**Hand-over after the visit: box transport for an assembly hall**

The customer assembles goods in a hall and still pushes part boxes to the benches by hand. They want a self-driving cart with a two-lane box rack, plus the two fixed racks it serves: a store and a workstation. Full boxes go out and empties come back, without anyone touching them at the handover. We plan 500 sets a year.

- Boxes are 600 x 380 x 310 mm and weigh up to 37.5 kg, one in each lane. The cart carries 100 kg on its deck, rack included.
- The deck must also accept their own top modules, held by four M10 screws on 410 x 620 mm.
- Speed is 1.5 m/s. The laden braking distance is at most 1.2 m.
- With its rack the cart is at most 700 mm wide and 1.3 m long, turns round in a 1.4 m aisle, and weighs at most 100 kg without boxes.
- The store holds at least four full boxes, on 3.5 m of floor length.
- Their guidance parks the cart within 10 mm in any direction.
- The hall is dry (IP20 will do). The floor has hollows up to 10 mm deep.
- It runs a 10-hour shift on 24 V and recharges within 2 hours, by itself or by cable where it has stalled. The wall charger is a separate order.
- People walk in the same aisles, so ISO 3691-4 applies. Anyone beside the cart must reach an emergency stop.
- At the workstation nobody lifts more than 15 kg.

Their own fitters keep the fleet running. One person with hand tools should change a drive wheel, a scraped cover or the battery in half an hour.

We have sheet-metal, machining, welding and coating in house. Outside we use moulders, foundries, forges, extruders, spring makers, and cable and circuit-board houses.

The designer's answer:

**What the cart has to move and stop**

1. *Loads.* Two full boxes weigh 75 kg, which leaves 25 kg of the 100 kg for the rack. With a base of about 65 kg, the laden cart weighs 165 kg. Stopping from 1.5 m/s in 1.2 m takes 165 × 1.5² / (2 × 1.2) = 155 N. I set 6 N m on each 125 mm drive wheel: 2 × 6 / 0.0625 = 192 N, or 0.97 m.

**Getting boxes across without hands**

2. *One lane above the other.* Side by side, two boxes need 760 mm and break the 700 mm limit. The upper lane falls toward the workstation and carries full boxes. The lower one falls toward the store and carries empties, so one docking serves both directions.

3. *Gravity moves the boxes.* Driven rollers would have to fit in the same 25 kg with their motors and controls. The carried lanes slope 3.9 degrees, 61 mm over 900 mm. That slope goes on across the gap to the fixed racks, and each receiving lane lies 3 mm lower still. Bought brake rollers hold boxes to 0.2 m/s, so four full boxes closing up in the store bring ½ × 150 × 0.2² = 3 J to the stop.

4. *Docking opens the stops.* Solenoids would need power and signals on both fixed racks. Instead, a striker on the facing rack folds a 75 mm lever, whose 32 mm finger pulls a steel plate down by up to 28.6 mm. The plate slides upright, so a box pushing against it cannot open it. Two springs return it with about 37 N when shut and 92 N at full travel. The lever lies between the housing's cheeks, where a 40 mm wide striker gets in; a wall can push the lever in by only 7 mm before it meets the cheeks, too little to open the stop.

5. *One box at a time.* Where boxes queue for the cart, the sinking plate tips a rocker that raises a steel shoe in front of the second box.

6. *A 10 mm parking error.* On each side, boxes have 1.7 mm of play on the cart, 8.7 mm in the workstation and 10 mm in the store. Either pair adds up to more than 10 mm, and the roller guides have lead-in ramps.

**Turning in 1.4 m and keeping grip**

7. *Two driven wheels near the middle, four swivel casters.* A fixed axle at the caster line, 305 mm from the centre, would sweep 571 + 305 = 876 mm, a 1.75 m circle. With the axle 37 mm behind the centre, the far stop lever sweeps 608 mm, a 1.22 m circle.

8. *Sprung arms.* With six wheels on a rigid frame, a hollow would leave the drive wheels hanging. Each wheel sits on a milled aluminium arm 215 mm long, free to rise 20 mm and drop 13 mm. A 3.5 mm wire spring of about 11 N/mm, squeezed by 35 mm, gives 385 N at 118 mm from the pivot, or 211 N at the wheel. The drive's own weight brings that to about 255 N. The arms trail, so braking unloads the drive wheels before the rear casters lift.

9. *Torque for each wheel.*

| Case | N m |
|---|---|
| Opening a full store (about 140 N, estimate) | 4.4 |
| Planned stop | 6 |
| Grip limit in braking or reverse, friction 0.5 | 7 |
| Gearmotor, rated / peak | 9 / 22 |

The floor gives way before the motor does. A 13:1 gearbox turns about 3,000 rpm into 229 rpm, which is 1.5 m/s. A C45 axle runs in two 6003 bearings in the arm.

**A frame under four M10 threads**

10. *Posts over casters.* The M10 pattern fixes four solid posts, 28.6 mm square. I put the casters almost beneath them, 2 and 5 mm off centre, so deck load passes almost straight down, and mainly the casters' 38 mm trail bends the floor sheets. At rest, with both boxes full, each caster carries on average (1,619 − 510) / 4 = 277 N against a 100 kg rating. A folded channel holds the battery, with 3.04 mm wings beside it. Post tops stand 1 mm above the plastic deck, which therefore carries none of the payload.

11. *Covers.* At 500 a year, large covers are 3 mm ABS formed over one-sided tools. The small corner pieces are moulded. Fenders are separate, so a scrape costs one panel.

**Seeing people, and stopping for them**

12. *Two 270-degree laser scanners on opposite corners* look all round through the gap between fenders (183 mm) and top shell (213 mm). A safety PLC watches the braking, then cuts torque, contactors and the spring brakes' coils. Six distance sensors allow docking only when the receiving lanes are free. Each side of the rack has an emergency stop button, the two in series, because nobody on the right could reach one on the left.

**Ten hours of current**

13. *Battery.* 24 V × 40 Ah = 960 Wh; at a mean 95 W that lasts 10.1 h. Two copper pads at the front take 25 A: 40 / 25 = 1.6 h. A socket behind the corner cover revives a stalled cart. Its leads and battery port carry 25 A too, since at 15 A a charge would take 40 / 15 = 2.7 h.

14. *Cables.* Motor leads rise through grommets with slack for the arms. Many others are tied along the top frame and shelf. Plugs that could be swapped differ, are labelled or coded, reach only their own socket, or work in either place.

**The worker's end**

15. *A hand-tipped cradle.* The worker picks from the box at the feed lane's stop and lifts it onto the cradle only at 15 kg or less. Pushed back until it slopes 21 degrees toward the lower lane, the cradle rolls the box into it.

**Making**

- Chassis sheets, brackets, stop parts: laser-cut, bent where needed; chassis welded and powder-coated.
- Posts, frame tubes, rack pipes: sawn.
- Arms milled; axles, hubs, pins, pads turned; treads moulded onto the hubs.
- Strikers: sawn from an aluminium extrusion.
- Bought: gearmotors, casters, battery, scanners, electronics (except two circuit boards made to our drawings), pipe joints, roller tracks, boxes.

**Assembly and service**

1. Weld the chassis with its posts jigged by their threads; coat it.
2. Build each drive on the bench; hang it with its spring; fit wheels and casters.
3. Fit sensors; slide in the battery from the rear; close the ends.
4. Mount electronics and harnesses, then fenders and top shell.
5. Bolt on the four rack feet and the rack; anchor the fixed racks.

A drive wheel comes off after one side fender (three screws) and one end screw. The battery leaves rearward once the rear fender and end plate are off and its plugs are pulled.

**Check against the brief**

- Payload 100 kg with boxes of 37.5 kg: missed by about 3 kg. As drawn, the rack weighs about 28 kg, both stop buttons included: pipes 9.6, joints 6.6, tracks and guides 6.3, box stops 2.6, the rest about 3 (estimate). It must come down to 25 kg; where has to be worked out, and the rack is to be weighed.
- M10 pattern 410 x 620: met.
- Speed: π × 0.125 × 229 / 60 = 1.5 m/s, with nothing to spare: to be tested laden and on a low battery.
- Braking: 0.97 m calculated, up to 1.03 m with ballast, to be tested. It needs a floor friction of about 0.42, and about 0.5 in a 10 mm hollow.
- Width 2 × 312 = 624 mm over the two button boxes, length 1,142 mm over the stop levers: met.
- Turning circle 1.22 m: met.
- Mass without boxes about 65 + 25 = 90 kg before ballast, once the rack is down to 25 kg: estimate, to be weighed.
- Store: five boxes on 3.17 m: met.
- Handover without hands: not shown yet; whether an empty box starts by itself on the workstation's 3 degree lane is to be tested.
- Parking error: side play is 11.7 mm at the store but only 10.4 mm at the workstation, so both that and the stop opening at 10 mm short or beyond are to be tested.
- Hollows of 10 mm: met for the drive wheels, with 13 mm of drop; open for a stop with the front casters in one, until the ballast is worked out.
- IP20: to be tested, above all at the open scan gap.
- Shift 10.1 h before ballast, with a new battery: to be tested with it aboard, with little reserve. A battery that has lost over 1% of its capacity falls short, so a larger one, or charging during the shift, has to be worked out. Recharge 40 / 25 = 1.6 h at full current, at the pads or by cable: to be tested, since the current tapers.
- ISO 3691-4: to be assessed. The stop functions' performance levels, the scanner fields (also while docking) and a guard against a hand that reaches between the cheeks and opens a stop have to be worked out.
- Emergency stop: met, with a button on each side of the rack.
- Lifting at most 15 kg: met only if the worker keeps to the rule. A catch must hold the box in the feed lane until it weighs 15 kg or less; how it senses that, without being fooled by the worker's own pull, has to be worked out.
- Half-hour repairs: to be tested for drive wheel, fenders and battery; missed for the top shell, since one person can't safely lift the 25 kg rack off it. The shell's side and end walls must become separate panels that come off outward under the rack; their joints have to be worked out.

Weak spots, of which I accept only the first:

- The gear cases hang 24.5 mm above the floor, under a body that clears it by 50 mm.
- The rack stands on the posts, over the shell, so even with separate walls it must come off before the shell's deck does. The customer must be asked whether the half hour applies to the deck too; if so, this has to change.
- With only the upper box full, a planned stop uses about 255 of the 272 N m that hold the rear casters down (estimate). That is the first test. Ballast low at the rear must widen this margin, also for front casters in a 10 mm hollow, which tips the cart forward by about 1 degree; its mass has to be worked out within the 10 kg left under the cart's limit, and so that the front casters stay down when the cart brakes in reverse. All 10 kg would lengthen the stop to 175 × 1.5² / (2 × 192) = 1.03 m and could use up the shift's reserve of 960 / 10 − 95 = 1 W.

The model below still lacks five changes: the lighter rack, the catch in the feed lane, the shell's separate walls, the ballast and the hand guard at the box stops. A larger battery may be a sixth. It can't be released until they are drawn in and proven.

design.py (build123d, millimetres) builds the pieces and their assembly, and ends with product, the parts list, where each made piece names the folder of its shop programs. Its other words: bodies: what moves as one, the first standing still; joins: how the copies of a body hold; joints: a tree, each at 0 in the pose drawn; stops: copies that meet at the end of a range; couples: gears, screws, belts and cables; followers: pushed along until they touch; springs: their two ends; order: each copy with the way it comes from, and how far; show: about six seconds of the product at work; stands: false if it is held, hung or bolted down; mounted: what a wall, door or bench holds; carries: the load of its use; yearly: how many are made in a year; spec: the ratings, loads, sizes and flows of such a product; drives: what moves each axis; tools: tool points with their payload; harnesses: wires and cables with their ends, holds and runs, cut to length. Part 1 of 5:

FILE: design.py
"""Mobile robot with a two-lane bin rack, between its store rack and its workstation rack.

X runs across the lanes, Y along them toward the workstation; the origin lies on the floor under the robot's centre.
"""
from collections import defaultdict
from functools import cache
from math import acos, asin, atan2, cos, degrees, hypot, radians, sin, sqrt, tan

from build123d import *


SIDES = (1, -1)
X, Y, Z = Vector(1, 0, 0), Vector(0, 1, 0), Vector(0, 0, 1)
DIAGONAL = Vector(1, -1).normalized()
ON_BASE = (Align.CENTER, Align.CENTER, Align.MIN)
HANGING = (Align.CENTER, Align.CENTER, Align.MAX)

# Sheet gauges, and the inside bend radius of each
T_THIN, T_LIGHT, T_MID, T_HEAVY, T_PLATE, T_THICK = 1.21, 1.9, 2.28, 3.04, 4.76, 6.35
BEND_R = {T_THIN: 1.3, T_LIGHT: 2, T_MID: 2.5, T_HEAVY: 3.2}
CLEAR = {3: 3.4, 4: 4.5, 5: 5.5, 6: 6.6, 8: 9, 10: 11}
PITCH = {3: 0.5, 4: 0.7, 5: 0.8, 6: 1, 8: 1.25, 10: 1.5}
CLINCH, CLINCH_BODY = {3: 4.2, 4: 5.4, 5: 6.4, 6: 8.7}, {3: (6.3, 1.5), 4: (7.9, 2), 5: (8.7, 2), 6: (11, 4)}  # self-clinching nuts: hole; body
TAP_DRILL = {3: 2.5, 4: 3.3, 5: 4.2, 6: 5, 8: 6.8, 10: 8.5}

# Top shell
SHELL_X, SHELL_Y, SHELL_CORNER = 272, 427, 50
SCANNER_X, SCANNER_Y, BULGE_R, FLARE_R = 235, 390, 55, 1500
RIM_Z, SHOULDER_Z, DECK_Z = 213, 313, 352
DECK_X, DECK_Y = 222, 377
SHOULDER_R, COVE_R, COVE_SINK, DECK_R = 8, 35, 0.5, 7
COVER_WALL, COVER_DRAFT = 3, 3
POST_X, POST_Y, POST_OPENING, OPENING_R = 205, 310, 32, 3
POWER_OPENING, STOP_OPENING = (-175, 142, 30, 60), (-152.5, 278.5, 60, 37)  # centre x, y and size x, y
CAMERA_X, CAMERA_Z, CAMERA_SLOT = 39, 278, (47, 28)
HATCH_X, HATCH_Y, HATCH_TOP, HATCH_R, HATCH_SEAM = -130, -380, 301, 10, 0.4  # the rear left corner pulls off, over the main switch
HATCH_TAB, CORNER_RUN_ON = (74, 250, 14), 40  # the cover's tab: its place along and up the switch panel, and its height

# Fenders and bumpers
CLEARANCE, BAND_TOP, BAND_H = 50, 183, 41
FENDER_EDGE_R, FENDER_CORNER_R = 10, 12
SIDE_RIM_X, SIDE_DEPTH, SIDE_BAND, SIDE_SKIRT, SIDE_ARCH = 239, 28, (-334, 371), 176, 72
END_RIM_Y, END_DEPTH, END_BAND, END_SKIRT, END_ARCH = 381, 40, (-215, 178), 108, 50
SIDE_SCREW_X, SIDE_SCREWS = 248, (-240, 0, 240)
END_SCREW_Y, END_SCREWS = 394, (-180, -90, 90, 150)
BUMPER_R, BUMPER_SEAM, BUMPER_WALL = 45, 0.5, 3
BUMPER_SCREWS = ((227, 385), (227, 398))
LEDGE_Z = BAND_TOP - COVER_WALL

# Chassis
TUNNEL_X, TUNNEL_Y, TUNNEL_TOP, TUNNEL_FLANGE_X = 92, 350, 206, 110
EAR_Y, EAR_X, EAR_Z = 358, 110, (85, 150)
EAR_SCREWS = [(s * 103, z) for s in SIDES for z in (97, 138)]
WING_Z, WING_Y, WING_X = 160, 338, 237
WING_TOP = WING_Z + T_HEAVY
WALL_X, WALL_Y, WALL_TOP = 222, 262, 230
POST_SIZE, POST_R, POST_TOP, POST_THREAD = 28.575, 3, DECK_Z + 1, 25
TUBE_SIZE, TUBE_WALL, TUBE_R, VENT_D = 25.4, 1.5, 2.5, 3.5
TUBE_Z = DECK_Z - COVER_WALL - TUBE_SIZE / 2
GUSSET_H, LEDGE_W, END_LEDGE_Y = (37, 46, 70), 34, 406
SHELF_TOP, SHELF_Y = TUNNEL_TOP + T_MID, -235
FLANGE_SCREW_X, STRAP_Y = 103, -260
SHELF_SCREWS = [(s * FLANGE_SCREW_X, y) for s in SIDES for y in (-220, 55, 335)]
STRAP_SCREWS = [(s * FLANGE_SCREW_X, STRAP_Y) for s in SIDES]
GROMMET_HOLE, GROMMET_BORE = 40, 34
SHELF_GROMMET = (-60, 300)

# Wheels and casters
WHEEL_D, WHEEL_W, WHEEL_X, AXLE_Y = 125, 32, 222.5, -37
AXLE_Z = WHEEL_D / 2
RIM_D, HUB_W, HUB_HOLES_PCD, HUB_HOLE_D = 108, 21, 50, 8
TREAD_GROOVE, TREAD_KEY, TREAD_KEYS = (6, 2), (10, 5), 6  # width and depth of the groove and the pockets that key the tread to the rim
CASTER_X, CASTER_Y, CASTER_TRAIL = 203, 305, 38
CASTER_RIM, FORK_LEG, FORK_SLANT, FORK_CRANK = 86, 33, 48, (24, 38)
CASTER_PLATE, CASTER_HOLES, CASTER_PLATE_T = 67, 48, 2.5

# Drive
GEAR_RATIO, MOTOR_X, MOTOR_RISE = 13, 139, 30
# The arms trail, so that braking unloads the drive wheels before the rear casters lift. A wheel rises 20 and drops 13.
ARM_X, ARM_W, ARM_H, ARM_BOSS_R, ARM_LENGTH, ARM_BUMP, ARM_DROOP = 174, 30, 25, 36, 215, 5.5, 3.5
PIVOT_Y = AXLE_Y + ARM_LENGTH
BEARING_ID, BEARING_OD, BEARING_W, BEARING_GAP, SPIGOT_L = 17, 35, 10, 5, 3  # 6003
SEAT_DEPTH = SPIGOT_L + 2 * BEARING_W + BEARING_GAP
GEAR_BORE, GEAR_W, GEAR_HALF, GEAR_SCREWS_PCD, GEAR_SCREW_SINK, GEAR_SINK_D = 14, 70, 38, 54, 6, 10
KEY_W, GEAR_KEY_L, HUB_KEY_L, KEY_DEPTH, KEY_RISE = 5, 32, 16, 3, 2.3  # DIN 6885 A
INNER_SPACER, OUTER_SPACER = (17.5, 22.225), (30, 34.925)
BUSH_OD, SLEEVE_D, LUG_GAP, SLEEVE_PLAY, LUG_TAB = 14, 12, 1.2, 0.3, 18
LUG_XS = ARM_X - LUG_GAP - T_PLATE / 2, ARM_X + ARM_W + LUG_GAP + T_PLATE / 2
SLEEVE_OD, SLEEVE_BORE, SLEEVE_L = SLEEVE_D - 0.05, 8.2, ARM_W + 2 * LUG_GAP - SLEEVE_PLAY
# 255 N on each drive wheel. At a friction of 0.5 they grip with 220 N in reverse and in braking: a full store opens with 140 N, and every stop is made with 190 N.
SPRING_ARM, SPRING_OUT, SPRING_OD, SPRING_WIRE, SPRING_COILS, SPRING_FREE = 118, 17.5, 25, 3.5, 14, 120
SPRING_FITTED = WING_Z - AXLE_Z - ARM_H / 2
GUIDE_D, GUIDE_HOLE = 17.462, 12
MOTOR_LEAD_Y, BRAKE_LEAD_Y, ENCODER_LEAD_Y = 45, -111, -125
WING_GROMMETS = [(MOTOR_X, MOTOR_LEAD_Y), (MOTOR_X, (BRAKE_LEAD_Y + ENCODER_LEAD_Y) / 2)]

# Electric units: centre x, y; size x, y, z; screws about the centre
EAR_T = 2
CONVERTER = (0, -195), (90, 60, 38), [(-52, 0), (52, 0)]
CONTROLLER = (0, -50), (140, 140, 28), [(s * 77, t * 50) for s in SIDES for t in SIDES]
COMPUTER = (0, 110), (150, 105, 52), [(s * 82, t * 35) for s in SIDES for t in SIDES]
PLC = (162, -214), (90, 100, 90), [(0, -57), (0, 57)]
ROUTER = (163, 170), (90, 115, 28), [(0, -65), (0, 65)]
CONTACTORS = [((165, y), (60, 40, 68), [(-37, 0), (37, 0)]) for y in (-56, -8)]
SPEAKER = (-163, 100), (40, 40, 20), [(-26, 0), (26, 0)]
POWER_BOARD = (-160, -212), (80, 110, 1.6), [(s * 35, t * 50) for s in SIDES for t in SIDES]
LIGHT_BOARD = (-163, 200), (66, 130, 1.6), [(s * 28, t * 60) for s in SIDES for t in SIDES]
CAGE = (-163, 148), (76, 146, 52), [(s * 45, t * 65) for s in SIDES for t in SIDES]
STANDOFF_L, STANDOFF_D = 12, 4.2
BOARD_Z = WING_Z + STANDOFF_L
BATTERY, BATTERY_PAD, BATTERY_PAD_X = (176, 380, 120), (25, 80, 3.5), 70  # the pads are 5 thick when free
FULL_CHARGE = 29.4  # volts of its seven cells
BATTERY_Y, BATTERY_Z = BATTERY[1] / 2 - EAR_Y, CLEARANCE + T_MID
BATTERY_TOP, PARTITION_Y = BATTERY_Z + BATTERY[2], BATTERY_Y + BATTERY[1] / 2 + BATTERY_PAD[2]
SCAN_Z, SCANNER_HALF, SCANNER_R, SCANNER_SCREWS, SCANNER_SCREW_Z = 200, 51, 47, (-40, -12), 238
FORK_HALF = SCANNER_HALF + 0.1  # for the S300's width of 102, and the powder coat
# A scanner stands 5 in from the centre of the shell's bulge and 3.6 clear of the shell, which meets the posts after 1.7.
# Its bracket is dowelled to a flat across the nearest post's corner, and slots set it by 2 each way
SCANNER_BACK, SCANNER_IN, SCANNER_SET = 56.5, 5, 2
FORK_BACK = SCANNER_BACK + SCANNER_SET
POST_ASIDE = (SCANNER_Y - POST_Y - SCANNER_X + POST_X) / sqrt(2)
POST_FLAT = (SCANNER_Y - POST_Y + SCANNER_X - POST_X) / sqrt(2) - SCANNER_IN - FORK_BACK - T_MID
POST_FLAT_Z, DOWEL_Z, DOWEL_D, DOWEL_L, DOWEL_HOLE = (210, 301), (238, 262), 4, 8, 7
SWITCH_KNEE, SWITCH_ALONG, SWITCH_Z, ROCKER = (-POST_X - POST_SIZE / 2 - T_MID / 2, -345), 44, 274, (27, 232)
CHARGE_SOCKET, CHARGE_NOSE, CHARGE_FLANGE, CHARGE_BACK, CHARGE_SCREW_X = (55, 231), (19, 11.5), (36, 16, 6), 12, 14  # XT60 panel socket for the cable charger
SWITCH_PANEL_W, POWER_BUTTON, POWER_BUTTON_D, POWER_BUTTON_L = 78, (18, 199), 16, 24
SONAR_X, SONAR_Y, SONAR_LOW_Z, SONAR_PITCH, SONAR_PORT = 146, 336, 112, 50, 16  # the front pair stands clear of the swivelling casters
CAMERA_Y, CAMERA_FOOT_SCREWS = 396, [(s * 20, 337) for s in SIDES]
SOCKET_Z, SOCKET_SCREW_Z, SOCKET_BRACKET_SCREWS = 321, 220, (125, 240)
PAD_Z, PAD_D, PAD_T, BLOCK = (84, 124), 31.75, 20, (38.1, 94, 47.625)
CONTACT_HOLE, CONTACT_FLANGE_D, CONTACT_FLANGE_T = 10, 15.875, 5
BLOCK_Z, BLOCK_SCREWS = 104, [(s * 11, s * 41) for s in SIDES]
STRIP_W, STRIP_H = 14, 9
SIDE_STRIP_L, END_STRIP_L, END_STRIP_X = 2 * WALL_Y, 330, -30

# Pipe and joint system, 28.6 pipe with M6 bolts
PIPE_D = 28.575
PIPE_WALL, STOP_PIPE_WALL = 0.9, 2
PIPE_R = PIPE_D / 2
JOINT_T, JOINT_GAP, JOINT_SLEEVE, JOINT_REACH = 2.3, 0.75, 40, 60
JOINT_R = PIPE_R + JOINT_T
BOLT_AT, BOLT_SEAT, SETBACK = 23, 9, 31
ELBOW_SETBACK, ELBOW_BOLT = 20, 28
LUG_REACH, EYE_SETBACK = 48, 26
OVERHANG = JOINT_SLEEVE / 2
CLIP_T, CLIP_SCREW, SADDLE_T, SADDLE_SCREW = 1.5, 26, 2, 27

# Lanes and bins
BIN, BIN_SIDE_RIBS, BIN_END_RIBS, BIN_BELTS, BIN_RIM = (380, 600, 310), (60, 230, 265), (64, 122, 157), (101, 191), 26
BIN_PANEL, BIN_CROSS_RIB = (200, 262, 14), 6  # two raised panels in the floor, between the runners
SLOPE, LANE_STEP, LANE_KG = 3.9, 3, 37.5  # two full lanes and their rack make the base's 100 kg
FALL = tan(radians(SLOPE))
TRACK_X, TRACK_W, TRACK_H, ROLLER_D, ROLLER_PITCH, ROLL_TOP = 150, 40, 26, 28, 33, 34
STUB_IN, STUB_H, SIDE_GUIDE_Z, SIDE_GUIDE_W = 51, 138, 123, 36  # the guides run on the bin's lower belt
# A bin has 1.7 of play a side on the robot, 8.7 in the workstation and 10 in the store: with either, more than the docking error of 10.
SIDE_GUIDE_DEPTH, GUIDE_RAMP, STORE_GUIDE_X = {"Rack": 23, "Station": 16}, (-15, 30), BIN[0] / 2 + 8
# Brake rollers in every lane hold the bins to 0.2 m/s, so that four full ones meet a stop with 3 J. They and the backstops stand in place of these rollers
BRAKE_ROLLERS = {**dict.fromkeys(("Store", "Return"), range(6, 89, 15)), "Rack": [14], "Feed": [4], "Outlet": [2, 6, 13], "Tilter": range(0, 13, 4)}
BACKSTOP_ROLLERS, BACKSTOP_PROUD = [17, 18], 12
STORE_GUIDE_L, STORE_GUIDE_SCREWS, STORE_GUIDE_SCREW_Z = 29 * ROLLER_PITCH, [s * 12.5 * ROLLER_PITCH for s in SIDES], 9
STORE_GUIDES = [k * (STORE_GUIDE_L + 0.5) for k in (1, 0, -1)]

# Bin stop: Y points out of the lane, from the centre of its end pipe
STOP_DROP, STOP_STUB_X = 121, 67
HOUSING_X, HOUSING_TOP, HOUSING_FOOT = 45, 25, -132
HOUSING_T, PLATE_T, U_BOLT_X, U_BOLT_R = T_HEAVY, T_PLATE, 28, PIPE_R + 3  # for a blow of 1.5 kN from a queue of full bins
PLATE_Y, PLATE_W, PLATE_TOP, PLATE_SHOULDER, PLATE_BOTTOM = 37, 98, 46, -30, -74
LEVER_Y, LEVER_Z, LEVER_L, LEVER_KNEE, LEVER_HALF, LEVER_T = 69, -75, 75, (52, 8), 6, 7.94  # the knee: its radius, and its angle behind the tip
LEVER_LEAN, LEVER_SWING, FINGER_L, FINGER_R = 38, 53, 32, 6
GUARD_Y, GUARD_TOP = 114, -30  # a wall or pallet meets the housing's cheeks when the plate has sunk 3.4 of its 11 of lap; only a narrow striker gets further
PLATE_TRAVEL = 2 * FINGER_L * sin(radians(LEVER_SWING / 2))
PIN_D = 7.938
STOP_SPRING_OD, STOP_SPRING_WIRE, STOP_SPRING_COILS, STOP_SPRING_FREE = 16, 1.4, 13, 74
STOP_SPRING_FITTED = PLATE_BOTTOM - HOUSING_FOOT - HOUSING_T
STRIKER_W, STRIKER_R, STRIKER_REACH, STRIKER_FACE = 40, PIPE_R + 4, 26, 32
STRIKER_BORE, STRIKER_SLIT, STRIKER_LUG, STRIKER_BOLT = PIPE_D + 0.2, 4.763, 33, -25
STRIKE_Y = 70  # where the striker's face stands when docked; the plate is clear of the bin from 10 before it to 10 beyond
DOCK_GAP = STRIKE_Y + STRIKER_REACH
HANDOVER = DOCK_GAP * FALL + LANE_STEP

# Carried rack
RACK_X, RACK_Y, RACK_TOP, RACK_RAIL_Z = 278, 450, 1355, 695
BEARER_Y, SADDLE_X = 355, 174
RACK_BASE = POST_TOP + T_THICK + PIPE_R
UPPER_REAR, LOWER_REAR = 1112, RACK_BASE + STOP_DROP
UPPER_FRONT, LOWER_FRONT = UPPER_REAR - 2 * RACK_Y * FALL, LOWER_REAR + 2 * RACK_Y * FALL
BUTTON_Y, BUTTON_BOX = 325, (68, 108, 48)
# A distance sensor at each end of each lane looks slantwise across the gap. Its near output reports a bin in the gap; its far one, while the robot waits short of
# the dock, a bin in the first place of the facing lane. Two more see the bins on the robot
SENSOR, SENSOR_AIM, SENSOR_WAIT = (46, 30, 32), 30, 80
GAP_SENSOR_Z, UPPER_SENSOR_Z, LOWER_SENSOR_Y = {"upper": 1276, "lower": 740}, 1232, -340
SENSOR_HUB, SENSOR_HUB_Y, HUB_CLIP_Y, PORT_PITCH = (46, 150, 26), 80, 55, 18

# Store rack
STORE_X, STORE_Y, STORE_BAY, STORE_MID, STORE_TOP, FLOOR_RAIL = 240, -935, 1000, 953, 1550, 100
STORE_UPPER, STORE_LOWER = UPPER_REAR + HANDOVER, LOWER_REAR - HANDOVER
SADDLE_DROP, END_STOP_RISE, BRACE_OFFSET = 27, 36, 41
FOOT_D, FOOT_SOCKET_D, FOOT_H, FOOT_SEAT = 90, 37.5, 79, 40
MARKER_LEG, MARKER_H, MARKER_ANGLE, MARKER_IN, MARKER_STUB_X, MARKER_STUB_H = 150, 90, 120, 105, 95, 145
MARKER_Z, MARKER_CLIP_Z = 207, 8

# Separators between the tracks of the two lanes in which bins queue
SEPARATORS = {"Store": 28.5 * ROLLER_PITCH, "Outlet": 0}  # the shaft's place from the lane's middle
SEPARATOR_X, SEPARATOR_Z, SEPARATOR_ROOT, SEPARATOR_TAIL, KNEE_R, NOSE_R = 28, 11, (-25, 13), (-16, -2), 8, 5
SHAFT_D, SHOE, SHOE_AT, SHOE_TOP, CHEEK_T = 14.288, (25.4, 38.1, 110), 261, ROLL_TOP - 2, 6
SEPARATOR_SCREWS = [(s * ROLLER_PITCH, STORE_GUIDE_SCREW_Z - SEPARATOR_Z) for s in SIDES]

# Workstation rack and its tilter
STATION_Y, STATION_MID, STATION_TOP = (1022, 1672, 2340), 896, 1307
STATION_BAY = STATION_Y[1] - STATION_Y[0]
# The feed lane hangs under its far pipe, which is its end stop. The rim of a bin from the tilter passes 20 under that pipe, and outside the feed tracks.
STATION_SLOPE, STATION_RISE, FEED_TRACK_X, FEED_BIN_Y = 3, 8, 140, 8
SKID_ENDS, SKID_TOP, SKID_T, SKID_SCREWS = (-200, 368), ROLL_TOP - 0.5, 6, [(k * ROLLER_PITCH, STORE_GUIDE_SCREW_Z) for k in (-5, 2, 8)]
STATION_FALL = tan(radians(STATION_SLOPE))
STATION_UPPER = UPPER_FRONT - HANDOVER, UPPER_FRONT - HANDOVER - STATION_BAY * STATION_FALL
STATION_LOWER = LOWER_FRONT + HANDOVER, LOWER_FRONT + HANDOVER + STATION_BAY * STATION_FALL
PIVOT_RAIL_Z, TILT_STOP_Z, CROSSING = 693, 644, 33.5
TILT_Y, TILT_Z, TILT, TILTER_X = 2088, PIVOT_RAIL_Z + CROSSING, 21, 234
TILTER_ENDS, TILTER_POSTS, TILTER_BARS = (-318, 340), (255, 225), (130, 200)
BUFFER_BORE, BUFFER_D, BUFFER_W, BUFFER_SINK = 28, 50, 30, 0.5  # two rubber rings on which the tilter lands
COUNTERWEIGHT_WALL = 6.35


# ---------------------------------------------------------------- Sketches and features that many pieces share

def folded(points, t):
    """Section of a sheet of gauge t whose middle runs through the points, with a bend at each corner."""
    with BuildLine() as middle:
        FilletPolyline(*points, radius=BEND_R[t] + t / 2)
    start, ahead = Vector(points[0]), (Vector(points[1]) - Vector(points[0])).normalized()
    across = Z.cross(ahead) * (t / 2)
    strips = Shell.sweep(Edge.make_line(start - across, start + across), middle.wire())
    with BuildSketch() as section:
        add(strips.faces())
    return section.sketch


def outline(points, radius=0):
    """A closed outline with rounded corners."""
    with BuildSketch() as shape:
        with BuildLine():
            Polyline(*points, close=True)
        make_face()
        if radius:
            fillet(shape.vertices(), radius)
    return shape.sketch


def turned(profile):
    """Revolves (radius, z) points about Z."""
    revolve(Plane.XZ * outline(profile), Axis.Z)


def slab(plane, sketch, start, end, mode=Mode.ADD):
    """Extrudes a sketch between two offsets of a plane."""
    extrude(plane.offset(start) * sketch, end - start, dir=plane.z_dir, mode=mode)


def discs(spots, d):
    with BuildSketch() as circles:
        with Locations(*spots):
            Circle(d / 2)
    return circles.sketch


def pane(x, y, w, h, radius=0):
    return outline([(x - w / 2, y - h / 2), (x + w / 2, y - h / 2), (x + w / 2, y + h / 2), (x - w / 2, y + h / 2)], radius)


def drafted(sketch, start, end, angle):
    """Extrudes a sketch along Z with its sides leaning in."""
    with BuildPart() as body:
        slab(Plane.XY, sketch, start, end)
        draft(body.faces().filter_by(Plane.XY, reverse=True), Plane.XY.offset(start), angle)
    return body.part


def drill(plane, spots, d, start, end):
    slab(plane, discs(spots, d), start, end, Mode.SUBTRACT)


def hexagon(flats):
    with BuildSketch() as shape:
        RegularPolygon(flats / 2, 6, major_radius=False)
    return shape.sketch


def ring(bore, d, length):
    with BuildPart() as part:
        Cylinder(d / 2, length, align=ON_BASE)
        Hole(bore / 2)
    return part.part


def screws_of(unit):
    (x, y), _, spots = unit
    return [(x + u, y + v) for u, v in spots]


CENTRE = [(0, 0)]
FRONT = Plane((0, 0, 0), x_dir=-X, z_dir=Y)


# ---------------------------------------------------------------- Covers

def shell_outline(inset):
    """Plan of the top shell: two plain corners, and two that swell round the scanners."""
    corner, bulge, flare = SHELL_CORNER - inset, BULGE_R - inset, FLARE_R + inset
    x, y, eye = SHELL_X - inset, SHELL_Y - inset, Vector(SCANNER_X, -SCANNER_Y)
    run = sqrt((FLARE_R + BULGE_R) ** 2 - (FLARE_R + SHELL_X - SCANNER_X) ** 2)
    side_touch = eye + (Vector(SHELL_X + FLARE_R, run - SCANNER_Y) - eye).normalized() * bulge
    end_touch = eye + (Vector(SCANNER_X - run, -SHELL_Y - FLARE_R) - eye).normalized() * bulge
    with BuildSketch() as plan:
        with BuildLine():
            for s in SIDES:
                RadiusArc((s * (x - corner), s * y), (s * x, s * (y - corner)), corner)
                Line((s * x, s * (y - corner)), (s * x, s * (run - SCANNER_Y)))
                RadiusArc((s * x, s * (run - SCANNER_Y)), side_touch * s, -flare)
                RadiusArc(side_touch * s, end_touch * s, bulge)
                RadiusArc(end_touch * s, (s * (SCANNER_X - run), -s * y), -flare)
                Line((s * (SCANNER_X - run), -s * y), (s * (corner - x), -s * y))
        make_face()
    return plan.sketch


def cove_section(inset):
    """Section of the cove from the deck's edge down to the shoulder."""
    crown, hollow_z = Vector(0, DECK_Z - DECK_R), SHOULDER_Z + COVE_R - COVE_SINK
    hollow = Vector(sqrt((COVE_R + DECK_R) ** 2 - (hollow_z - crown.Y) ** 2), hollow_z)
    touch = crown + (hollow - crown).normalized() * (DECK_R - inset)
    foot, root = (hollow.X, hollow_z - COVE_R - inset), SHOULDER_Z - 2 * SHOULDER_R
    with BuildSketch() as section:
        with BuildLine():
            RadiusArc((0, DECK_Z - inset), touch, DECK_R - inset)
            RadiusArc(touch, foot, -COVE_R - inset)
            Polyline(foot, (hollow.X, root), (0, root), (0, DECK_Z - inset))
        make_face()
        with Locations((hollow.X, SHOULDER_Z)):
            Rectangle(10, 60, mode=Mode.SUBTRACT)
    return section.sketch


@cache
def shell_body(inset):
    """The top shell as a solid: its outside, or with the wall as inset the room under it."""
    with BuildPart() as body:
        add(drafted(shell_outline(inset), RIM_Z, SHOULDER_Z - inset, COVER_DRAFT))
        fillet(body.faces().sort_by(Axis.Z)[-1].edges(), SHOULDER_R - inset)
        slab(Plane.XY, pane(0, 0, 2 * DECK_X, 2 * DECK_Y), SHOULDER_Z - 2 * SHOULDER_R, DECK_Z - inset)
        corners = [Vector(DECK_X, DECK_Y), Vector(-DECK_X, DECK_Y), Vector(-DECK_X, -DECK_Y), Vector(DECK_X, -DECK_Y)]
        for k, corner in enumerate(corners):
            edge = corners[k - 1] - corner
            cove = Plane(corner, x_dir=Z.cross(edge), z_dir=edge) * cove_section(inset)
            extrude(cove, edge.length, dir=edge.normalized())
            revolve(cove, Axis(corner, Z), 90)
    return body.part


DECK_OPENINGS = [(s * POST_X, t * POST_Y, POST_OPENING, POST_OPENING) for s in SIDES for t in SIDES] + [POWER_OPENING, STOP_OPENING]


def make_top_shell():
    with BuildPart() as part:
        add(shell_body(0))
        add(shell_body(COVER_WALL), mode=Mode.SUBTRACT)
        for opening in DECK_OPENINGS:
            slab(Plane.XY, pane(*opening, OPENING_R), DECK_Z - 2 * COVER_WALL, DECK_Z + 1, Mode.SUBTRACT)
        with BuildSketch(FRONT.offset(SHELL_Y - 15)):
            with Locations(*[(s * CAMERA_X, CAMERA_Z) for s in SIDES]):
                SlotOverall(*CAMERA_SLOT)
        extrude(amount=30, mode=Mode.SUBTRACT)
        slab(Plane.XZ, pane(HATCH_X - SHELL_X / 2, HATCH_TOP / 2, SHELL_X, HATCH_TOP, HATCH_R), -HATCH_Y, SHELL_Y + 1, Mode.SUBTRACT)
    return part.part


def corner_body(inset):
    """The shell's plain walls, run on past rim and shoulder, as the switch panel sees them."""
    inset -= CORNER_RUN_ON * tan(radians(COVER_DRAFT))
    plan = pane(0, 0, 2 * (SHELL_X - inset), 2 * (SHELL_Y - inset), SHELL_CORNER - inset)
    return SWITCH_PANEL.to_local_coords(drafted(plan, RIM_Z - CORNER_RUN_ON, HATCH_TOP + CORNER_RUN_ON, COVER_DRAFT))


def make_corner_cover():
    """Z runs out from the switch panel. A tongue lies behind the shell's side wall, and the cover bows to let a barb snap behind the rear wall.
    A rib stands on the panel, with a tab in its notch."""
    side = Plane(SWITCH_PANEL.location.inverse() * Pos(-SHELL_X, HATCH_Y, RIM_Z) * Rot(0, COVER_DRAFT, 0))
    rear = Plane(SWITCH_PANEL.location.inverse() * Pos(HATCH_X, -SHELL_Y, RIM_Z) * Rot(-COVER_DRAFT, 0, 0))
    wall, high, (u, v, tab) = COVER_WALL * cos(radians(COVER_DRAFT)), HATCH_TOP - RIM_Z, HATCH_TAB
    corners = [side.from_local_coords((wall, -HATCH_SEAM, z)) for z in (high, 0)] + [rear.from_local_coords((-HATCH_SEAM, wall, z)) for z in (0, high)]
    tongue = [(wall + 2.7, -14), (wall + 2.7, 8), (wall + 1.5, 8), (wall + 0.15, 5), (wall + 0.15, -12)]
    barb = [(-9, wall), (0.7, wall), (0.7, wall + 0.6), (-0.6, wall + 2.5), (-4, wall + 2.5)]
    with BuildPart() as part:
        slab(side, outline(tongue), 0, high)
        slab(rear, outline(barb), 0, high)
        add(drafted(pane(u, RIM_Z + high / 2, 200, high - 18), -20, 80, -1), mode=Mode.INTERSECT)
        add(drafted(pane(u, v, 1.6, 50), 0.2, 45, -0.6))
        add(drafted(pane(u, v, 1.5, tab), -4, 0.2, -0.6))
        add(corner_body(1), mode=Mode.INTERSECT)
        with BuildSketch(mode=Mode.PRIVATE) as edge:
            add(outline([(p.X, p.Y) for p in corners]))
            fillet(edge.vertices().sort_by(Axis.X)[-2], HATCH_R)
        add((corner_body(0) - corner_body(COVER_WALL)) & drafted(edge.sketch, -15, 80, 0.6))
    return part.part


def fender_outline(band, skirt, arch, inset):
    """A band with a skirt between two wheel arches; the band's top edge lies at y = 0."""
    left, right, half = band[0] + inset, band[1] - inset, skirt - inset
    waist, bottom = inset - BAND_H, inset + CLEARANCE - BAND_TOP
    with BuildSketch() as shape:
        add(outline([(left, -inset), (left, waist), (-half, waist), (-half, bottom), (half, bottom), (half, waist), (right, waist), (right, -inset)]))
        arches = [v for v in shape.vertices() if abs(abs(v.X) - half) < 0.1 and abs(v.Y - waist) < 0.1]
        fillet([v for v in shape.vertices() if v not in arches], FENDER_CORNER_R - inset)
        fillet([shape.vertices().sort_by_distance(v)[0] for v in arches], arch + inset)
    return shape.sketch


@cache
def fender_body(band, skirt, arch, depth, inset):
    with BuildPart() as body:
        add(drafted(fender_outline(band, skirt, arch, inset), 0, depth - inset, COVER_DRAFT))
        fillet(body.faces().sort_by(Axis.Z)[-1].edges(), FENDER_EDGE_R - inset)
    return body.part


SIDE_FENDER, END_FENDER = (SIDE_BAND, SIDE_SKIRT, SIDE_ARCH, SIDE_DEPTH), (END_BAND, END_SKIRT, END_ARCH, END_DEPTH)
FENDER_LEVEL = Plane.XY.rotated((-COVER_DRAFT, 0, 0))  # a fender hangs so that its drafted top wall lies level
FENDER_TOP = Plane((0, 0, 0), x_dir=X, z_dir=-FENDER_LEVEL.y_dir)
SIDE_FENDER_HOLES = [(y, SIDE_SCREW_X - SIDE_RIM_X) for y in SIDE_SCREWS]
END_FENDER_HOLES = [(x, END_SCREW_Y - END_RIM_Y) for x in END_SCREWS]
PAD_PORTS, PAD_PORT_D = [(0, z - BAND_TOP - 1.5) for z in PAD_Z], 35


def fender(form, holes, ports=()):
    with BuildPart() as part:
        add(fender_body(*form, 0))
        add(fender_body(*form, COVER_WALL), mode=Mode.SUBTRACT)
        drill(FENDER_TOP, holes, CLEAR[4], -1, 2 * COVER_WALL)
        if ports:
            drill(Plane.XY, ports, PAD_PORT_D, END_DEPTH - 2 * COVER_WALL, END_DEPTH + 1)
    return part.part


def make_side_fender():
    return fender(SIDE_FENDER, SIDE_FENDER_HOLES)


def make_rear_fender():
    return fender(END_FENDER, END_FENDER_HOLES)


def make_front_fender():
    return fender(END_FENDER, END_FENDER_HOLES, PAD_PORTS)


BUMPER_AT = Vector(SHELL_X - SHELL_CORNER, SHELL_Y - SHELL_CORNER, BAND_TOP - BAND_H)
BUMPER_HOLES = [(x - BUMPER_AT.X, y - BUMPER_AT.Y) for x, y in BUMPER_SCREWS]


@cache
def bumper_body(inset):
    """A quarter round between the two fenders' ends; the room inside it runs out past both."""
    r = BUMPER_R - inset
    x, y = -END_BAND[0] + BUMPER_SEAM - BUMPER_AT.X - 3 * inset, SIDE_BAND[1] + BUMPER_SEAM - BUMPER_AT.Y - 3 * inset
    with BuildPart() as body:
        with BuildSketch(mode=Mode.PRIVATE) as plan:
            with BuildLine():
                RadiusArc((0, r), (r, 0), r)
                Polyline((r, 0), (r, y), (x, y), (x, r), (0, r))
            make_face()
        add(drafted(plan.sketch, 0, BAND_H - inset, 1))
        crown = [e for e in body.faces().sort_by(Axis.Z)[-1].edges() if e.center().X + e.center().Y > r / 2]
        fillet(crown, FENDER_EDGE_R - inset)
    return body.part


def make_corner_bumper():
    with BuildPart() as part:
        add(bumper_body(0))
        add(bumper_body(BUMPER_WALL), mode=Mode.SUBTRACT)
        drill(Plane.XY, BUMPER_HOLES, CLEAR[4], 0, BAND_H)
    return part.part


# ---------------------------------------------------------------- Chassis

def make_tunnel():
    """Hat section that holds the battery, with an ear at each corner for the end plates."""
    x, low, high = TUNNEL_X - T_MID / 2, CLEARANCE + T_MID / 2, TUNNEL_TOP - T_MID / 2
    with BuildPart() as part:
        slab(Plane.XZ, folded([(-TUNNEL_FLANGE_X, high), (-x, high), (-x, low), (x, low), (x, high), (TUNNEL_FLANGE_X, high)], T_MID), -TUNNEL_Y, TUNNEL_Y)
        for s in SIDES:
            for t in SIDES:
                y = t * (EAR_Y - T_MID / 2)
                slab(Plane.XY, folded([(s * x, t * (TUNNEL_Y - 10)), (s * x, y), (s * EAR_X, y)], T_MID), *EAR_Z)
        drill(Plane.XZ, EAR_SCREWS, CLINCH[5], -EAR_Y, EAR_Y)
        drill(Plane.XY, SHELF_SCREWS + STRAP_SCREWS, CLINCH[4], TUNNEL_TOP - T_MID, TUNNEL_TOP)
        drill(Plane.YZ, [(SONAR_Y, SONAR_LOW_Z)], SONAR_PORT, -TUNNEL_X, TUNNEL_X)
        drill(Plane.YZ, [(SONAR_Y, SONAR_LOW_Z + s * SONAR_PITCH / 2) for s in SIDES], CLINCH[3], -TUNNEL_X, TUNNEL_X)
    return part.part


def make_partition():
    x, high, clip = TUNNEL_X - T_MID, BATTERY[2] - 8, 6
    with BuildPart() as part:
        slab(Plane.XY, outline([(clip - x, 0), (x - clip, 0), (x, clip), (x, high), (-x, high), (-x, clip)]), 0, T_MID)
        slab(Plane.XY, pane(0, high / 2, 100, 56, 12), 0, T_MID, Mode.SUBTRACT)
    return part.part


def caster_screws(side):
    return [(side * CASTER_X + u * CASTER_HOLES / 2, t * CASTER_Y + v * CASTER_HOLES / 2) for t in SIDES for u in SIDES for v in SIDES]


WING_NUTS = {side: [spot for unit in units for spot in screws_of(unit)] for side, units in ((1, [PLC, ROUTER, *CONTACTORS]), (-1, [SPEAKER, CAGE]))}


def wing(side, boards):
    """Deck beside the tunnel: a caster pad at each end, and a wall that closes the scanner gap."""
    z, relief = WING_Z + T_HEAVY / 2, WALL_X - 10
    wall = [(side * TUNNEL_X, z), (side * (WALL_X - T_HEAVY / 2), z), (side * (WALL_X - T_HEAVY / 2), WALL_TOP)]
    with BuildPart() as part:
        slab(Plane.XY, pane(side * (TUNNEL_X + WING_X) / 2, 0, WING_X - TUNNEL_X, 2 * WING_Y, 6), WING_Z, WING_TOP)
        slab(Plane.XY, pane(side * (relief + 30), 0, 60, 2 * WALL_Y + 12, 2.5), WING_Z, WING_TOP, Mode.SUBTRACT)
        slab(Plane.XZ, folded(wall, T_HEAVY), -WALL_Y, WALL_Y)
        drill(Plane.XY, caster_screws(side), CLINCH[6], WING_Z, WING_TOP)
        drill(Plane.XY, [(side * x, y) for x, y in WING_GROMMETS], GROMMET_HOLE, WING_Z, WING_TOP)
        drill(Plane.XY, [(side * (ARM_X + SPRING_OUT), PIVOT_Y - SPRING_ARM)], CLEAR[8], WING_Z, WING_TOP)
        for x in LUG_XS:
            slab(Plane.XY, pane(side * x, PIVOT_Y + LUG_TAB / 2, T_PLATE + 0.2, LUG_TAB + 0.2), WING_Z, WING_TOP, Mode.SUBTRACT)
        drill(Plane.XY, WING_NUTS[side], CLINCH[4], WING_Z, WING_TOP)
        if boards:
            drill(Plane.XY, [spot for board in boards for spot in screws_of(board)], STANDOFF_D, WING_Z, WING_TOP)
            drill(Plane.YZ, [(y, SOCKET_SCREW_Z) for y in SOCKET_BRACKET_SCREWS], CLINCH[4], -WALL_X, WALL_X)
    return part.part


def make_right_wing():
    return wing(1, [])


def make_left_wing():
    return wing(-1, [POWER_BOARD, LIGHT_BOARD])


def make_gusset():
    length, flange, (low, middle, high) = POST_X - POST_SIZE / 2 - TUNNEL_X, TUNNEL_FLANGE_X - TUNNEL_X, GUSSET_H
    sonar = Vector(SONAR_X - TUNNEL_X, SCAN_Z - WING_TOP)
    with BuildPart() as part:
        slab(Plane.XY, outline([(0, 0), (length, 0), (length, high), (length - 10, high), (flange + 6, middle), (flange + 2, low), (0, low)]), 0, T_HEAVY)
        drill(Plane.XY, [sonar], SONAR_PORT, 0, T_HEAVY)
        drill(Plane.XY, [sonar + X * (s * SONAR_PITCH / 2) for s in SIDES], 3, 0, T_HEAVY)
    return part.part


def make_pivot_lug():
    """Its tab stands in a slot of the wing; each pair is welded on a pin with a spacer."""
    high = WING_Z - AXLE_Z
    with BuildPart() as part:
        with BuildSketch() as lug:
            add(outline([(-12, -ARM_H / 2), (12, -ARM_H / 2), (28, high), (LUG_TAB, high), (LUG_TAB, high + 2.5), (0, high + 2.5), (0, high), (-12, high)]))
            fillet(lug.vertices().group_by(Axis.Y)[0], 11)
            Circle(8.3 / 2, mode=Mode.SUBTRACT)
        extrude(amount=T_PLATE)
    return part.part


def make_fender_ledge():
    with BuildPart() as part:
        slab(Plane.XY, pane(LEDGE_W / 2, 0, LEDGE_W, 2 * WALL_Y, 2), -T_HEAVY, 0)
        drill(Plane.XY, [(SIDE_SCREW_X - WALL_X, y) for y in SIDE_SCREWS], CLINCH[4], -T_HEAVY, 0)
    return part.part


def tapped_end(plane, d, depth):
    """A blind thread that starts on the plane and runs against its normal, with the tap drill's room under it."""
    core, extra = TAP_DRILL[d], 3 * PITCH[d]
    hole = [(0, 0), (d / 2, 0), (d / 2, -depth), (core / 2, -depth), (core / 2, -depth - extra), (0, -depth - extra - 0.3 * core)]
    revolve(plane.location * (Plane.XZ * outline(hole)), Axis(plane.origin, plane.z_dir), mode=Mode.SUBTRACT)


def make_load_post():
    with BuildPart() as part:
        slab(Plane.XY, pane(0, 0, POST_SIZE, POST_SIZE, POST_R), WING_TOP - POST_TOP, 0)
        tapped_end(Plane.XY, 10, POST_THREAD)  # M10 x 1.5 - 6H for the top module
    return part.part


def make_scanner_post():
    """A load post with a seat and two dowel holes for the scanner's bracket."""
    (low, high), r = POST_FLAT_Z, DOWEL_D / 2
    seat = lambda z: Plane(DIAGONAL * POST_FLAT + Z * (z - POST_TOP), x_dir=Z, z_dir=DIAGONAL)
    hole = [(0, 0), (r, 0), (r, -DOWEL_HOLE), (0, -DOWEL_HOLE - 0.6 * r)]  # reamed H7
    with BuildPart() as part:
        add(make_load_post())
        slab(seat((low + high) / 2), pane(0, 0, high - low, POST_SIZE), 0, POST_SIZE, Mode.SUBTRACT)
        for z in DOWEL_Z:
            revolve(seat(z).location * (Plane.XZ * outline(hole)), Axis(seat(z).origin, DIAGONAL), mode=Mode.SUBTRACT)
    return part.part


def frame_tube(length):
    with BuildPart() as part:
        with BuildSketch():
            RectangleRounded(TUBE_SIZE, TUBE_SIZE, TUBE_R)
            RectangleRounded(TUBE_SIZE - 2 * TUBE_WALL, TUBE_SIZE - 2 * TUBE_WALL, TUBE_R - TUBE_WALL, mode=Mode.SUBTRACT)
        extrude(amount=length / 2, both=True)
        drill(Plane.YZ, CENTRE, VENT_D, 0, TUBE_SIZE)  # vent for welding
    return part.part


def make_long_tube():
    return frame_tube(2 * POST_Y - POST_SIZE)


def make_cross_tube():
    return frame_tube(2 * POST_X - POST_SIZE)


def make_scanner_bracket():
    """A fork round the scanner's back; X is the scanner's line of sight."""
    x, y = -FORK_BACK - T_MID / 2, FORK_HALF + T_MID / 2
    low = SCANNER_SCREW_Z - 13
    with BuildPart() as part:
        slab(Plane.XY, folded([(0, -y), (x, -y), (x, y), (0, y)], T_MID), low, low + 50)
        slab(Plane.XZ, outline([(x - 20, low), (-2, low), (-2, low + 26), (x + 12, low + 50), (x - 20, low + 50)], 6), -2 * y, 2 * y, Mode.INTERSECT)
        drill(Plane.YZ, [(POST_ASIDE, z) for z in DOWEL_Z], DOWEL_D + 0.2, x - T_MID, x + T_MID)
        with BuildSketch(Plane.XZ):
            with Locations(*[(u, SCANNER_SCREW_Z) for u in SCANNER_SCREWS]):
                SlotCenterToCenter(2 * SCANNER_SET, CLEAR[5])
        extrude(amount=2 * y, both=True, mode=Mode.SUBTRACT)
    return part.part


SWITCH_PANEL = Plane(SWITCH_KNEE, x_dir=DIAGONAL, z_dir=DIAGONAL.cross(Z)).offset(T_MID / 2)
SWITCH_SCREWS = [(SWITCH_ALONG + s * 24, SWITCH_Z + s * 16) for s in SIDES]
CHARGE_SCREWS = [(CHARGE_SOCKET[0] + s * CHARGE_SCREW_X, CHARGE_SOCKET[1]) for s in SIDES]


def make_switch_bracket():
    knee = Vector(SWITCH_KNEE)
    with BuildPart() as part:
        slab(Plane.XY, folded([(knee.X, -POST_Y + 8), knee, knee + DIAGONAL * SWITCH_PANEL_W], T_MID), RIM_Z + 3, SHOULDER_Z - 12)
        slab(SWITCH_PANEL, pane(POWER_BUTTON[0], POWER_BUTTON[1] + 6, 28, 40, 4), -T_MID, 0)
        drill(SWITCH_PANEL, [POWER_BUTTON], POWER_BUTTON_D + 0.3, -T_MID, 0)
        drill(SWITCH_PANEL, [(SWITCH_ALONG, SWITCH_Z)], 44, -T_MID, 0)
        drill(SWITCH_PANEL, SWITCH_SCREWS, CLEAR[4], -T_MID, 0)
        slab(SWITCH_PANEL, pane(*ROCKER, 12.9, 19.2), -T_MID, 0, Mode.SUBTRACT)
        slab(SWITCH_PANEL, pane(*CHARGE_SOCKET, *(size + 0.4 for size in CHARGE_NOSE), 1), -T_MID, 0, Mode.SUBTRACT)
        drill(SWITCH_PANEL, CHARGE_SCREWS, CLEAR[3], -T_MID, 0)
        slab(SWITCH_PANEL, pane(SWITCH_PANEL_W, HATCH_TAB[1], 2 * (SWITCH_PANEL_W - HATCH_TAB[0] + 2), HATCH_TAB[2] + 0.6), -T_MID, 0, Mode.SUBTRACT)
    return part.part


END_LEDGE_NUTS = [(x, -END_SCREW_Y) for x in END_SCREWS] + [(-x, -y) for x, y in BUMPER_SCREWS]
SHELF_NUTS = screws_of(CONVERTER) + screws_of(CONTROLLER) + screws_of(COMPUTER) + CAMERA_FOOT_SCREWS


def make_end_plate():
    """Shuts the tunnel, retains the battery, and carries fender, bumper and light strip on its ledge; drawn at the rear."""
    y, z, right = -EAR_Y - T_HEAVY / 2, LEDGE_Z - T_HEAVY / 2, END_BAND[1] - 15
    waist = BAND_TOP - BAND_H + 3
    face = [(-EAR_X, CLEARANCE + 2), (EAR_X, CLEARANCE + 2), (EAR_X, waist), (right, waist), (right, 200), (-WING_X, 200), (-WING_X, waist), (-EAR_X, waist)]
    with BuildPart() as part:
        slab(Plane.YZ, folded([(y, CLEARANCE), (y, z), (-END_LEDGE_Y, z)], T_HEAVY), -WING_X, right)
        slab(Plane.XZ, outline(face, 8), 0, SHELL_Y, Mode.INTERSECT)
        slab(Plane.XY, pane(END_BAND[0] + 6, -END_RIM_Y - 18, 17, 40, 2), waist, BAND_TOP, Mode.SUBTRACT)
        slab(Plane.XZ, pane(0, BLOCK_Z, 120, 64, 8), 0, SHELL_Y, Mode.SUBTRACT)
        drill(Plane.XZ, EAR_SCREWS, CLEAR[5], 0, SHELL_Y)
        drill(Plane.XZ, [(u, BLOCK_Z + v) for u, v in BLOCK_SCREWS], CLINCH[5], 0, SHELL_Y)
        drill(Plane.XY, END_LEDGE_NUTS, CLINCH[4], waist, BAND_TOP)
    return part.part


def make_shelf():
    with BuildPart() as part:
        slab(Plane.XY, pane(0, (SHELF_Y + TUNNEL_Y) / 2, 2 * TUNNEL_FLANGE_X, TUNNEL_Y - SHELF_Y, 6), 0, T_MID)
        drill(Plane.XY, SHELF_SCREWS, CLEAR[4], 0, T_MID)
        drill(Plane.XY, SHELF_NUTS, CLINCH[4], 0, T_MID)
        drill(Plane.XY, [SHELF_GROMMET], GROMMET_HOLE, 0, T_MID)
    return part.part


def make_battery_strap():
    high, low = TUNNEL_TOP + T_LIGHT / 2, BATTERY_TOP + T_LIGHT / 2
    with BuildPart() as part:
        slab(Plane.XZ, folded([(-TUNNEL_FLANGE_X, high), (-72, high), (-72, low), (72, low), (72, high), (TUNNEL_FLANGE_X, high)], T_LIGHT), -14, 14)
        drill(Plane.XY, [(s * FLANGE_SCREW_X, 0) for s in SIDES], CLEAR[4], low, high + T_LIGHT)
    return part.part

CAMERA_SCREWS = [(s * CAMERA_X, CAMERA_Z + t * 10) for s in SIDES for t in SIDES]


def make_camera_bracket():
    y, z = CAMERA_Y - T_MID / 2, SHELF_TOP + T_MID / 2
    with BuildPart() as part:
        slab(Plane.YZ, folded([(TUNNEL_Y - 24, z), (y, z), (y, CAMERA_Z + 20)], T_MID), -56, 56)
        drill(Plane.XY, CAMERA_FOOT_SCREWS, CLEAR[4], SHELF_TOP, z + T_MID)
        drill(FRONT, CAMERA_SCREWS, CLEAR[3], 0, CAMERA_Y)
        for s in SIDES:
            slab(FRONT, pane(s * CAMERA_X, CAMERA_Z, 18, 11, 2), 0, CAMERA_Y, Mode.SUBTRACT)
    return part.part


POWER_SOCKET = POWER_OPENING[:2], (26, 56, DECK_Z - SOCKET_Z - 1), [(0, -35), (0, 35)]
STOP_SOCKET = STOP_OPENING[:2], (56, 33, DECK_Z - SOCKET_Z - 1), [(-15, -23), (15, -23)]


def make_socket_bracket():
    x, z = -WALL_X - T_MID / 2, SOCKET_Z - T_MID / 2
    with BuildPart() as part:
        slab(Plane.XZ, folded([(x, SOCKET_SCREW_Z - 7), (x, z), (-118, z)], T_MID), -294, -98)
        slab(Plane.YZ, pane(196, 268, 150, 62, 10), x - T_MID, x + T_MID, Mode.SUBTRACT)
        drill(Plane.YZ, [(y, SOCKET_SCREW_Z) for y in SOCKET_BRACKET_SCREWS], CLEAR[4], x - T_MID, x + T_MID)
        drill(Plane.XY, [POWER_SOCKET[0]], 20, z - T_MID, SOCKET_Z)
        slab(Plane.XY, Pos(*STOP_SOCKET[0]) * pane(0, 5, 46, 40, 2), z - T_MID, SOCKET_Z, Mode.SUBTRACT)
        drill(Plane.XY, screws_of(POWER_SOCKET) + screws_of(STOP_SOCKET), CLINCH[4], z - T_MID, SOCKET_Z)
    return part.part


def make_board_cage():
    _, (w, length, h), spots = CAGE
    x, z = (w - T_THIN) / 2, T_THIN / 2
    with BuildPart() as part:
        slab(Plane.XZ, folded([(-x - 14, z), (-x, z), (-x, h - z), (x, h - z), (x, z), (x + 14, z)], T_THIN), -length / 2, length / 2)
        drill(Plane.XY, spots, CLEAR[4], 0, T_THIN)
        drill(Plane.XY, [(12 * i, 12 * j) for i in range(-2, 3) for j in range(-5, 6)], 7, h - T_THIN, h)
        drill(Plane.YZ, [(12 * j, h / 2 + 12 * i) for i in (-1, 0, 1) for j in range(-5, 6)], 7, -w, w)
    return part.part


def make_contact_block():
    with BuildPart() as part:
        Box(*BLOCK, align=ON_BASE)
        drill(Plane.XY, [(0, z - BLOCK_Z) for z in PAD_Z], CONTACT_HOLE, 0, BLOCK[2])
        drill(Plane.XY, BLOCK_SCREWS, CLEAR[5], 0, BLOCK[2])
    return part.part


CONTACT_R = (CONTACT_HOLE - 0.1) / 2
CONTACT_PROFILE = [(0, BLOCK[2]), (CONTACT_R - 0.4, BLOCK[2]), (CONTACT_R, BLOCK[2] - 0.4), (CONTACT_R, 0), (CONTACT_FLANGE_D / 2, 0),
                   (CONTACT_FLANGE_D / 2, -CONTACT_FLANGE_T), (0, -CONTACT_FLANGE_T)]


def make_contact_sleeve():
    """Carries the charging current and the screw's force through the block, so that no plastic lies in the joint."""
    with BuildPart() as part:
        turned(CONTACT_PROFILE)
        Hole(CLEAR[6] / 2)
    return part.part


PAD_THREAD, PAD_CHAMFER = 9.5, 1.5


def make_charging_pad():
    with BuildPart() as part:
        turned([(0, 0), (PAD_D / 2, 0), (PAD_D / 2, PAD_T - PAD_CHAMFER), (PAD_D / 2 - PAD_CHAMFER, PAD_T), (0, PAD_T)])
        tapped_end(Plane.YX, 6, PAD_THREAD)
    return part.part


# ---------------------------------------------------------------- Drive: Z runs outward along the axle from the arm's inner face

GEAR_SCREWS = [(s * GEAR_SCREWS_PCD / sqrt(8), t * GEAR_SCREWS_PCD / sqrt(8)) for s in SIDES for t in SIDES]
HUB_AT = WHEEL_X - WHEEL_W / 2 - ARM_X
AXLE_ENDS = 1 - GEAR_W, HUB_AT + HUB_W - 0.5
GEAR_KEY_AT, HUB_KEY_AT = -GEAR_W / 2, HUB_AT + HUB_W / 2
ARM_NECK_R, ARM_LIP_D = 12, 30


def make_swing_arm():
    with BuildPart() as part:
        with BuildSketch() as arm:
            Circle(ARM_BOSS_R)
            with Locations((-ARM_LENGTH / 2, 0)):
                SlotCenterToCenter(ARM_LENGTH, ARM_H)
            fillet(arm.vertices().filter_by_position(Axis.X, -ARM_BOSS_R, -1), ARM_NECK_R)
        extrude(amount=ARM_W)
        drill(Plane.XY, CENTRE, ARM_LIP_D, 0, ARM_W)
        drill(Plane.XY, CENTRE, BEARING_OD, 0, SEAT_DEPTH)  # 35 H7 for two 6003 bearings
        drill(Plane.XY, [(-ARM_LENGTH, 0)], BUSH_OD, 0, ARM_W)
        chamfer([e for w in part.faces().sort_by(Axis.Z)[0].inner_wires() for e in w.edges()], 0.5)
        drill(Plane.XY, GEAR_SCREWS, CLEAR[5], 0, ARM_W)
        drill(Plane.XY, GEAR_SCREWS, GEAR_SINK_D, ARM_W - GEAR_SCREW_SINK, ARM_W)
        drill(Plane.XZ, [(SPRING_ARM - ARM_LENGTH, SPRING_OUT)], GUIDE_HOLE, -ARM_H, ARM_H)
    return part.part


GEAR_SEAT_R, BEARING_SEAT_R, HUB_SEAT_R, COLLAR_R = (GEAR_BORE - 0.02) / 2, (BEARING_ID + 0.012) / 2, (BEARING_ID - 0.02) / 2, 11  # f7, m5, f7
AXLE_PROFILE = [(0, AXLE_ENDS[0]), (GEAR_SEAT_R - 0.5, AXLE_ENDS[0]), (GEAR_SEAT_R, AXLE_ENDS[0] + 0.5), (GEAR_SEAT_R, SPIGOT_L + 0.5),
                (BEARING_SEAT_R - 0.5, SPIGOT_L + 0.5), (BEARING_SEAT_R, SPIGOT_L + 1), (BEARING_SEAT_R, SEAT_DEPTH), (COLLAR_R, SEAT_DEPTH),
                (COLLAR_R, HUB_AT), (HUB_SEAT_R, HUB_AT), (HUB_SEAT_R, AXLE_ENDS[1] - 0.5), (HUB_SEAT_R - 0.5, AXLE_ENDS[1]), (0, AXLE_ENDS[1])]
KEYWAYS = [(GEAR_KEY_AT, GEAR_KEY_L, GEAR_BORE / 2 - KEY_DEPTH), (HUB_KEY_AT, HUB_KEY_L, BEARING_ID / 2 - KEY_DEPTH)]
AXLE_THREAD, END_WASHER_D, END_WASHER_T, LOCK_WASHER_T = 13, 24, T_HEAVY, 0.7


def make_axle():
    with BuildPart() as part:
        turned(AXLE_PROFILE)
        tapped_end(Plane.XY.offset(AXLE_ENDS[1]), 6, AXLE_THREAD)
        tapped_end(Plane.YX.offset(-AXLE_ENDS[0]), 6, AXLE_THREAD)
        for z, length, floor in KEYWAYS:
            with BuildSketch(Plane.YZ.offset(floor)):
                with Locations((0, z)):
                    SlotOverall(length, KEY_W, rotation=90)
            extrude(amount=KEY_W, mode=Mode.SUBTRACT)
    return part.part


def key(length):
    with BuildPart() as part:
        with BuildSketch(Plane.YZ):
            SlotOverall(length, KEY_W, rotation=90)
        extrude(amount=KEY_W)
    return part.part


def make_gear_key():
    return key(GEAR_KEY_L)


def make_hub_key():
    return key(HUB_KEY_L)


def keyed_bore(d, start, end):
    """A bore with a DIN 6885 keyway toward +X."""
    drill(Plane.XY, CENTRE, d, start, end)
    slab(Plane.XY, pane((d / 2 + KEY_RISE) / 2, 0, d / 2 + KEY_RISE, KEY_W), start, end, Mode.SUBTRACT)


def make_end_washer():
    return ring(CLEAR[6], END_WASHER_D, END_WASHER_T)


def make_inner_spacer():
    return ring(*INNER_SPACER, BEARING_GAP)


def make_outer_spacer():
    return ring(*OUTER_SPACER, BEARING_GAP)


def make_bearing_inner_ring():
    return ring(BEARING_ID, 22.8, BEARING_W)


def make_bearing_outer_ring():
    return ring(22.9, BEARING_OD, BEARING_W)


DISH_R, HUB_CHAMFER = (38, 46), 0.6
TREAD_KEY_WAYS = [X.rotate(Axis.Z, 360 * (k + 0.5) / TREAD_KEYS) for k in range(TREAD_KEYS)]


def tread_keys(z, mode):
    (width, depth), (d, deep) = TREAD_GROOVE, TREAD_KEY
    slab(Plane.XY, discs(CENTRE, RIM_D + 2) - discs(CENTRE, RIM_D - 2 * depth), z - width / 2, z + width / 2, mode)
    for out in TREAD_KEY_WAYS:
        slab(Plane(Z * z, x_dir=Z, z_dir=out), discs(CENTRE, d), RIM_D / 2 - deep, RIM_D / 2 + 1, mode)


def make_wheel_hub():
    with BuildPart() as part:
        turned([(0, 0), (RIM_D / 2, 0), (RIM_D / 2, WHEEL_W), (DISH_R[1], WHEEL_W), (DISH_R[0], HUB_W), (0, HUB_W)])
        Cone(BEARING_ID / 2 + HUB_CHAMFER, BEARING_ID / 2, HUB_CHAMFER, align=ON_BASE, mode=Mode.SUBTRACT)
        keyed_bore(BEARING_ID, 0, HUB_W)
        with PolarLocations(HUB_HOLES_PCD / 2, 6):
            Hole(HUB_HOLE_D / 2)
        tread_keys(WHEEL_W / 2, Mode.SUBTRACT)
    return part.part


def tyre(bore, edge):
    with BuildPart() as part:
        Cylinder(WHEEL_D / 2, WHEEL_W)
        fillet(part.edges().filter_by(GeomType.CIRCLE), edge)
        Hole(bore / 2)
    return part.part


def make_wheel_tread():
    with BuildPart() as part:
        add(tyre(RIM_D, 6))
        tread_keys(0, Mode.ADD)
    return part.part


def make_pivot_sleeve():
    with BuildPart() as part:
        Cylinder(SLEEVE_OD / 2, SLEEVE_L, align=ON_BASE)
        chamfer(part.edges().sort_by(Axis.Z)[-1], 0.4)
        Hole(SLEEVE_BORE / 2)
    return part.part


def make_pivot_bush():
    r = (BUSH_OD + 0.04) / 2  # s7
    with BuildPart() as part:
        turned([(SLEEVE_D / 2, 0.9), (10, 0.9), (10, 0), (r, 0), (r, -12), (SLEEVE_D / 2, -12)])
    return part.part


# The guide's shoulder is the bump stop, the washer on its stem the droop stop; both are measured down from the wing.
BUMP_AT = AXLE_Z - WING_Z + ARM_H / 2 / cos(radians(ARM_BUMP)) + (SPRING_ARM + GUIDE_D / 2 - 1) * tan(radians(ARM_BUMP))
DROOP_AT = AXLE_Z - WING_Z - ARM_H / 2 / cos(radians(ARM_DROOP)) - (SPRING_ARM + 8) * tan(radians(ARM_DROOP))
GUIDE_END, GUIDE_THREAD, GUIDE_TAP = -130, 18, 16
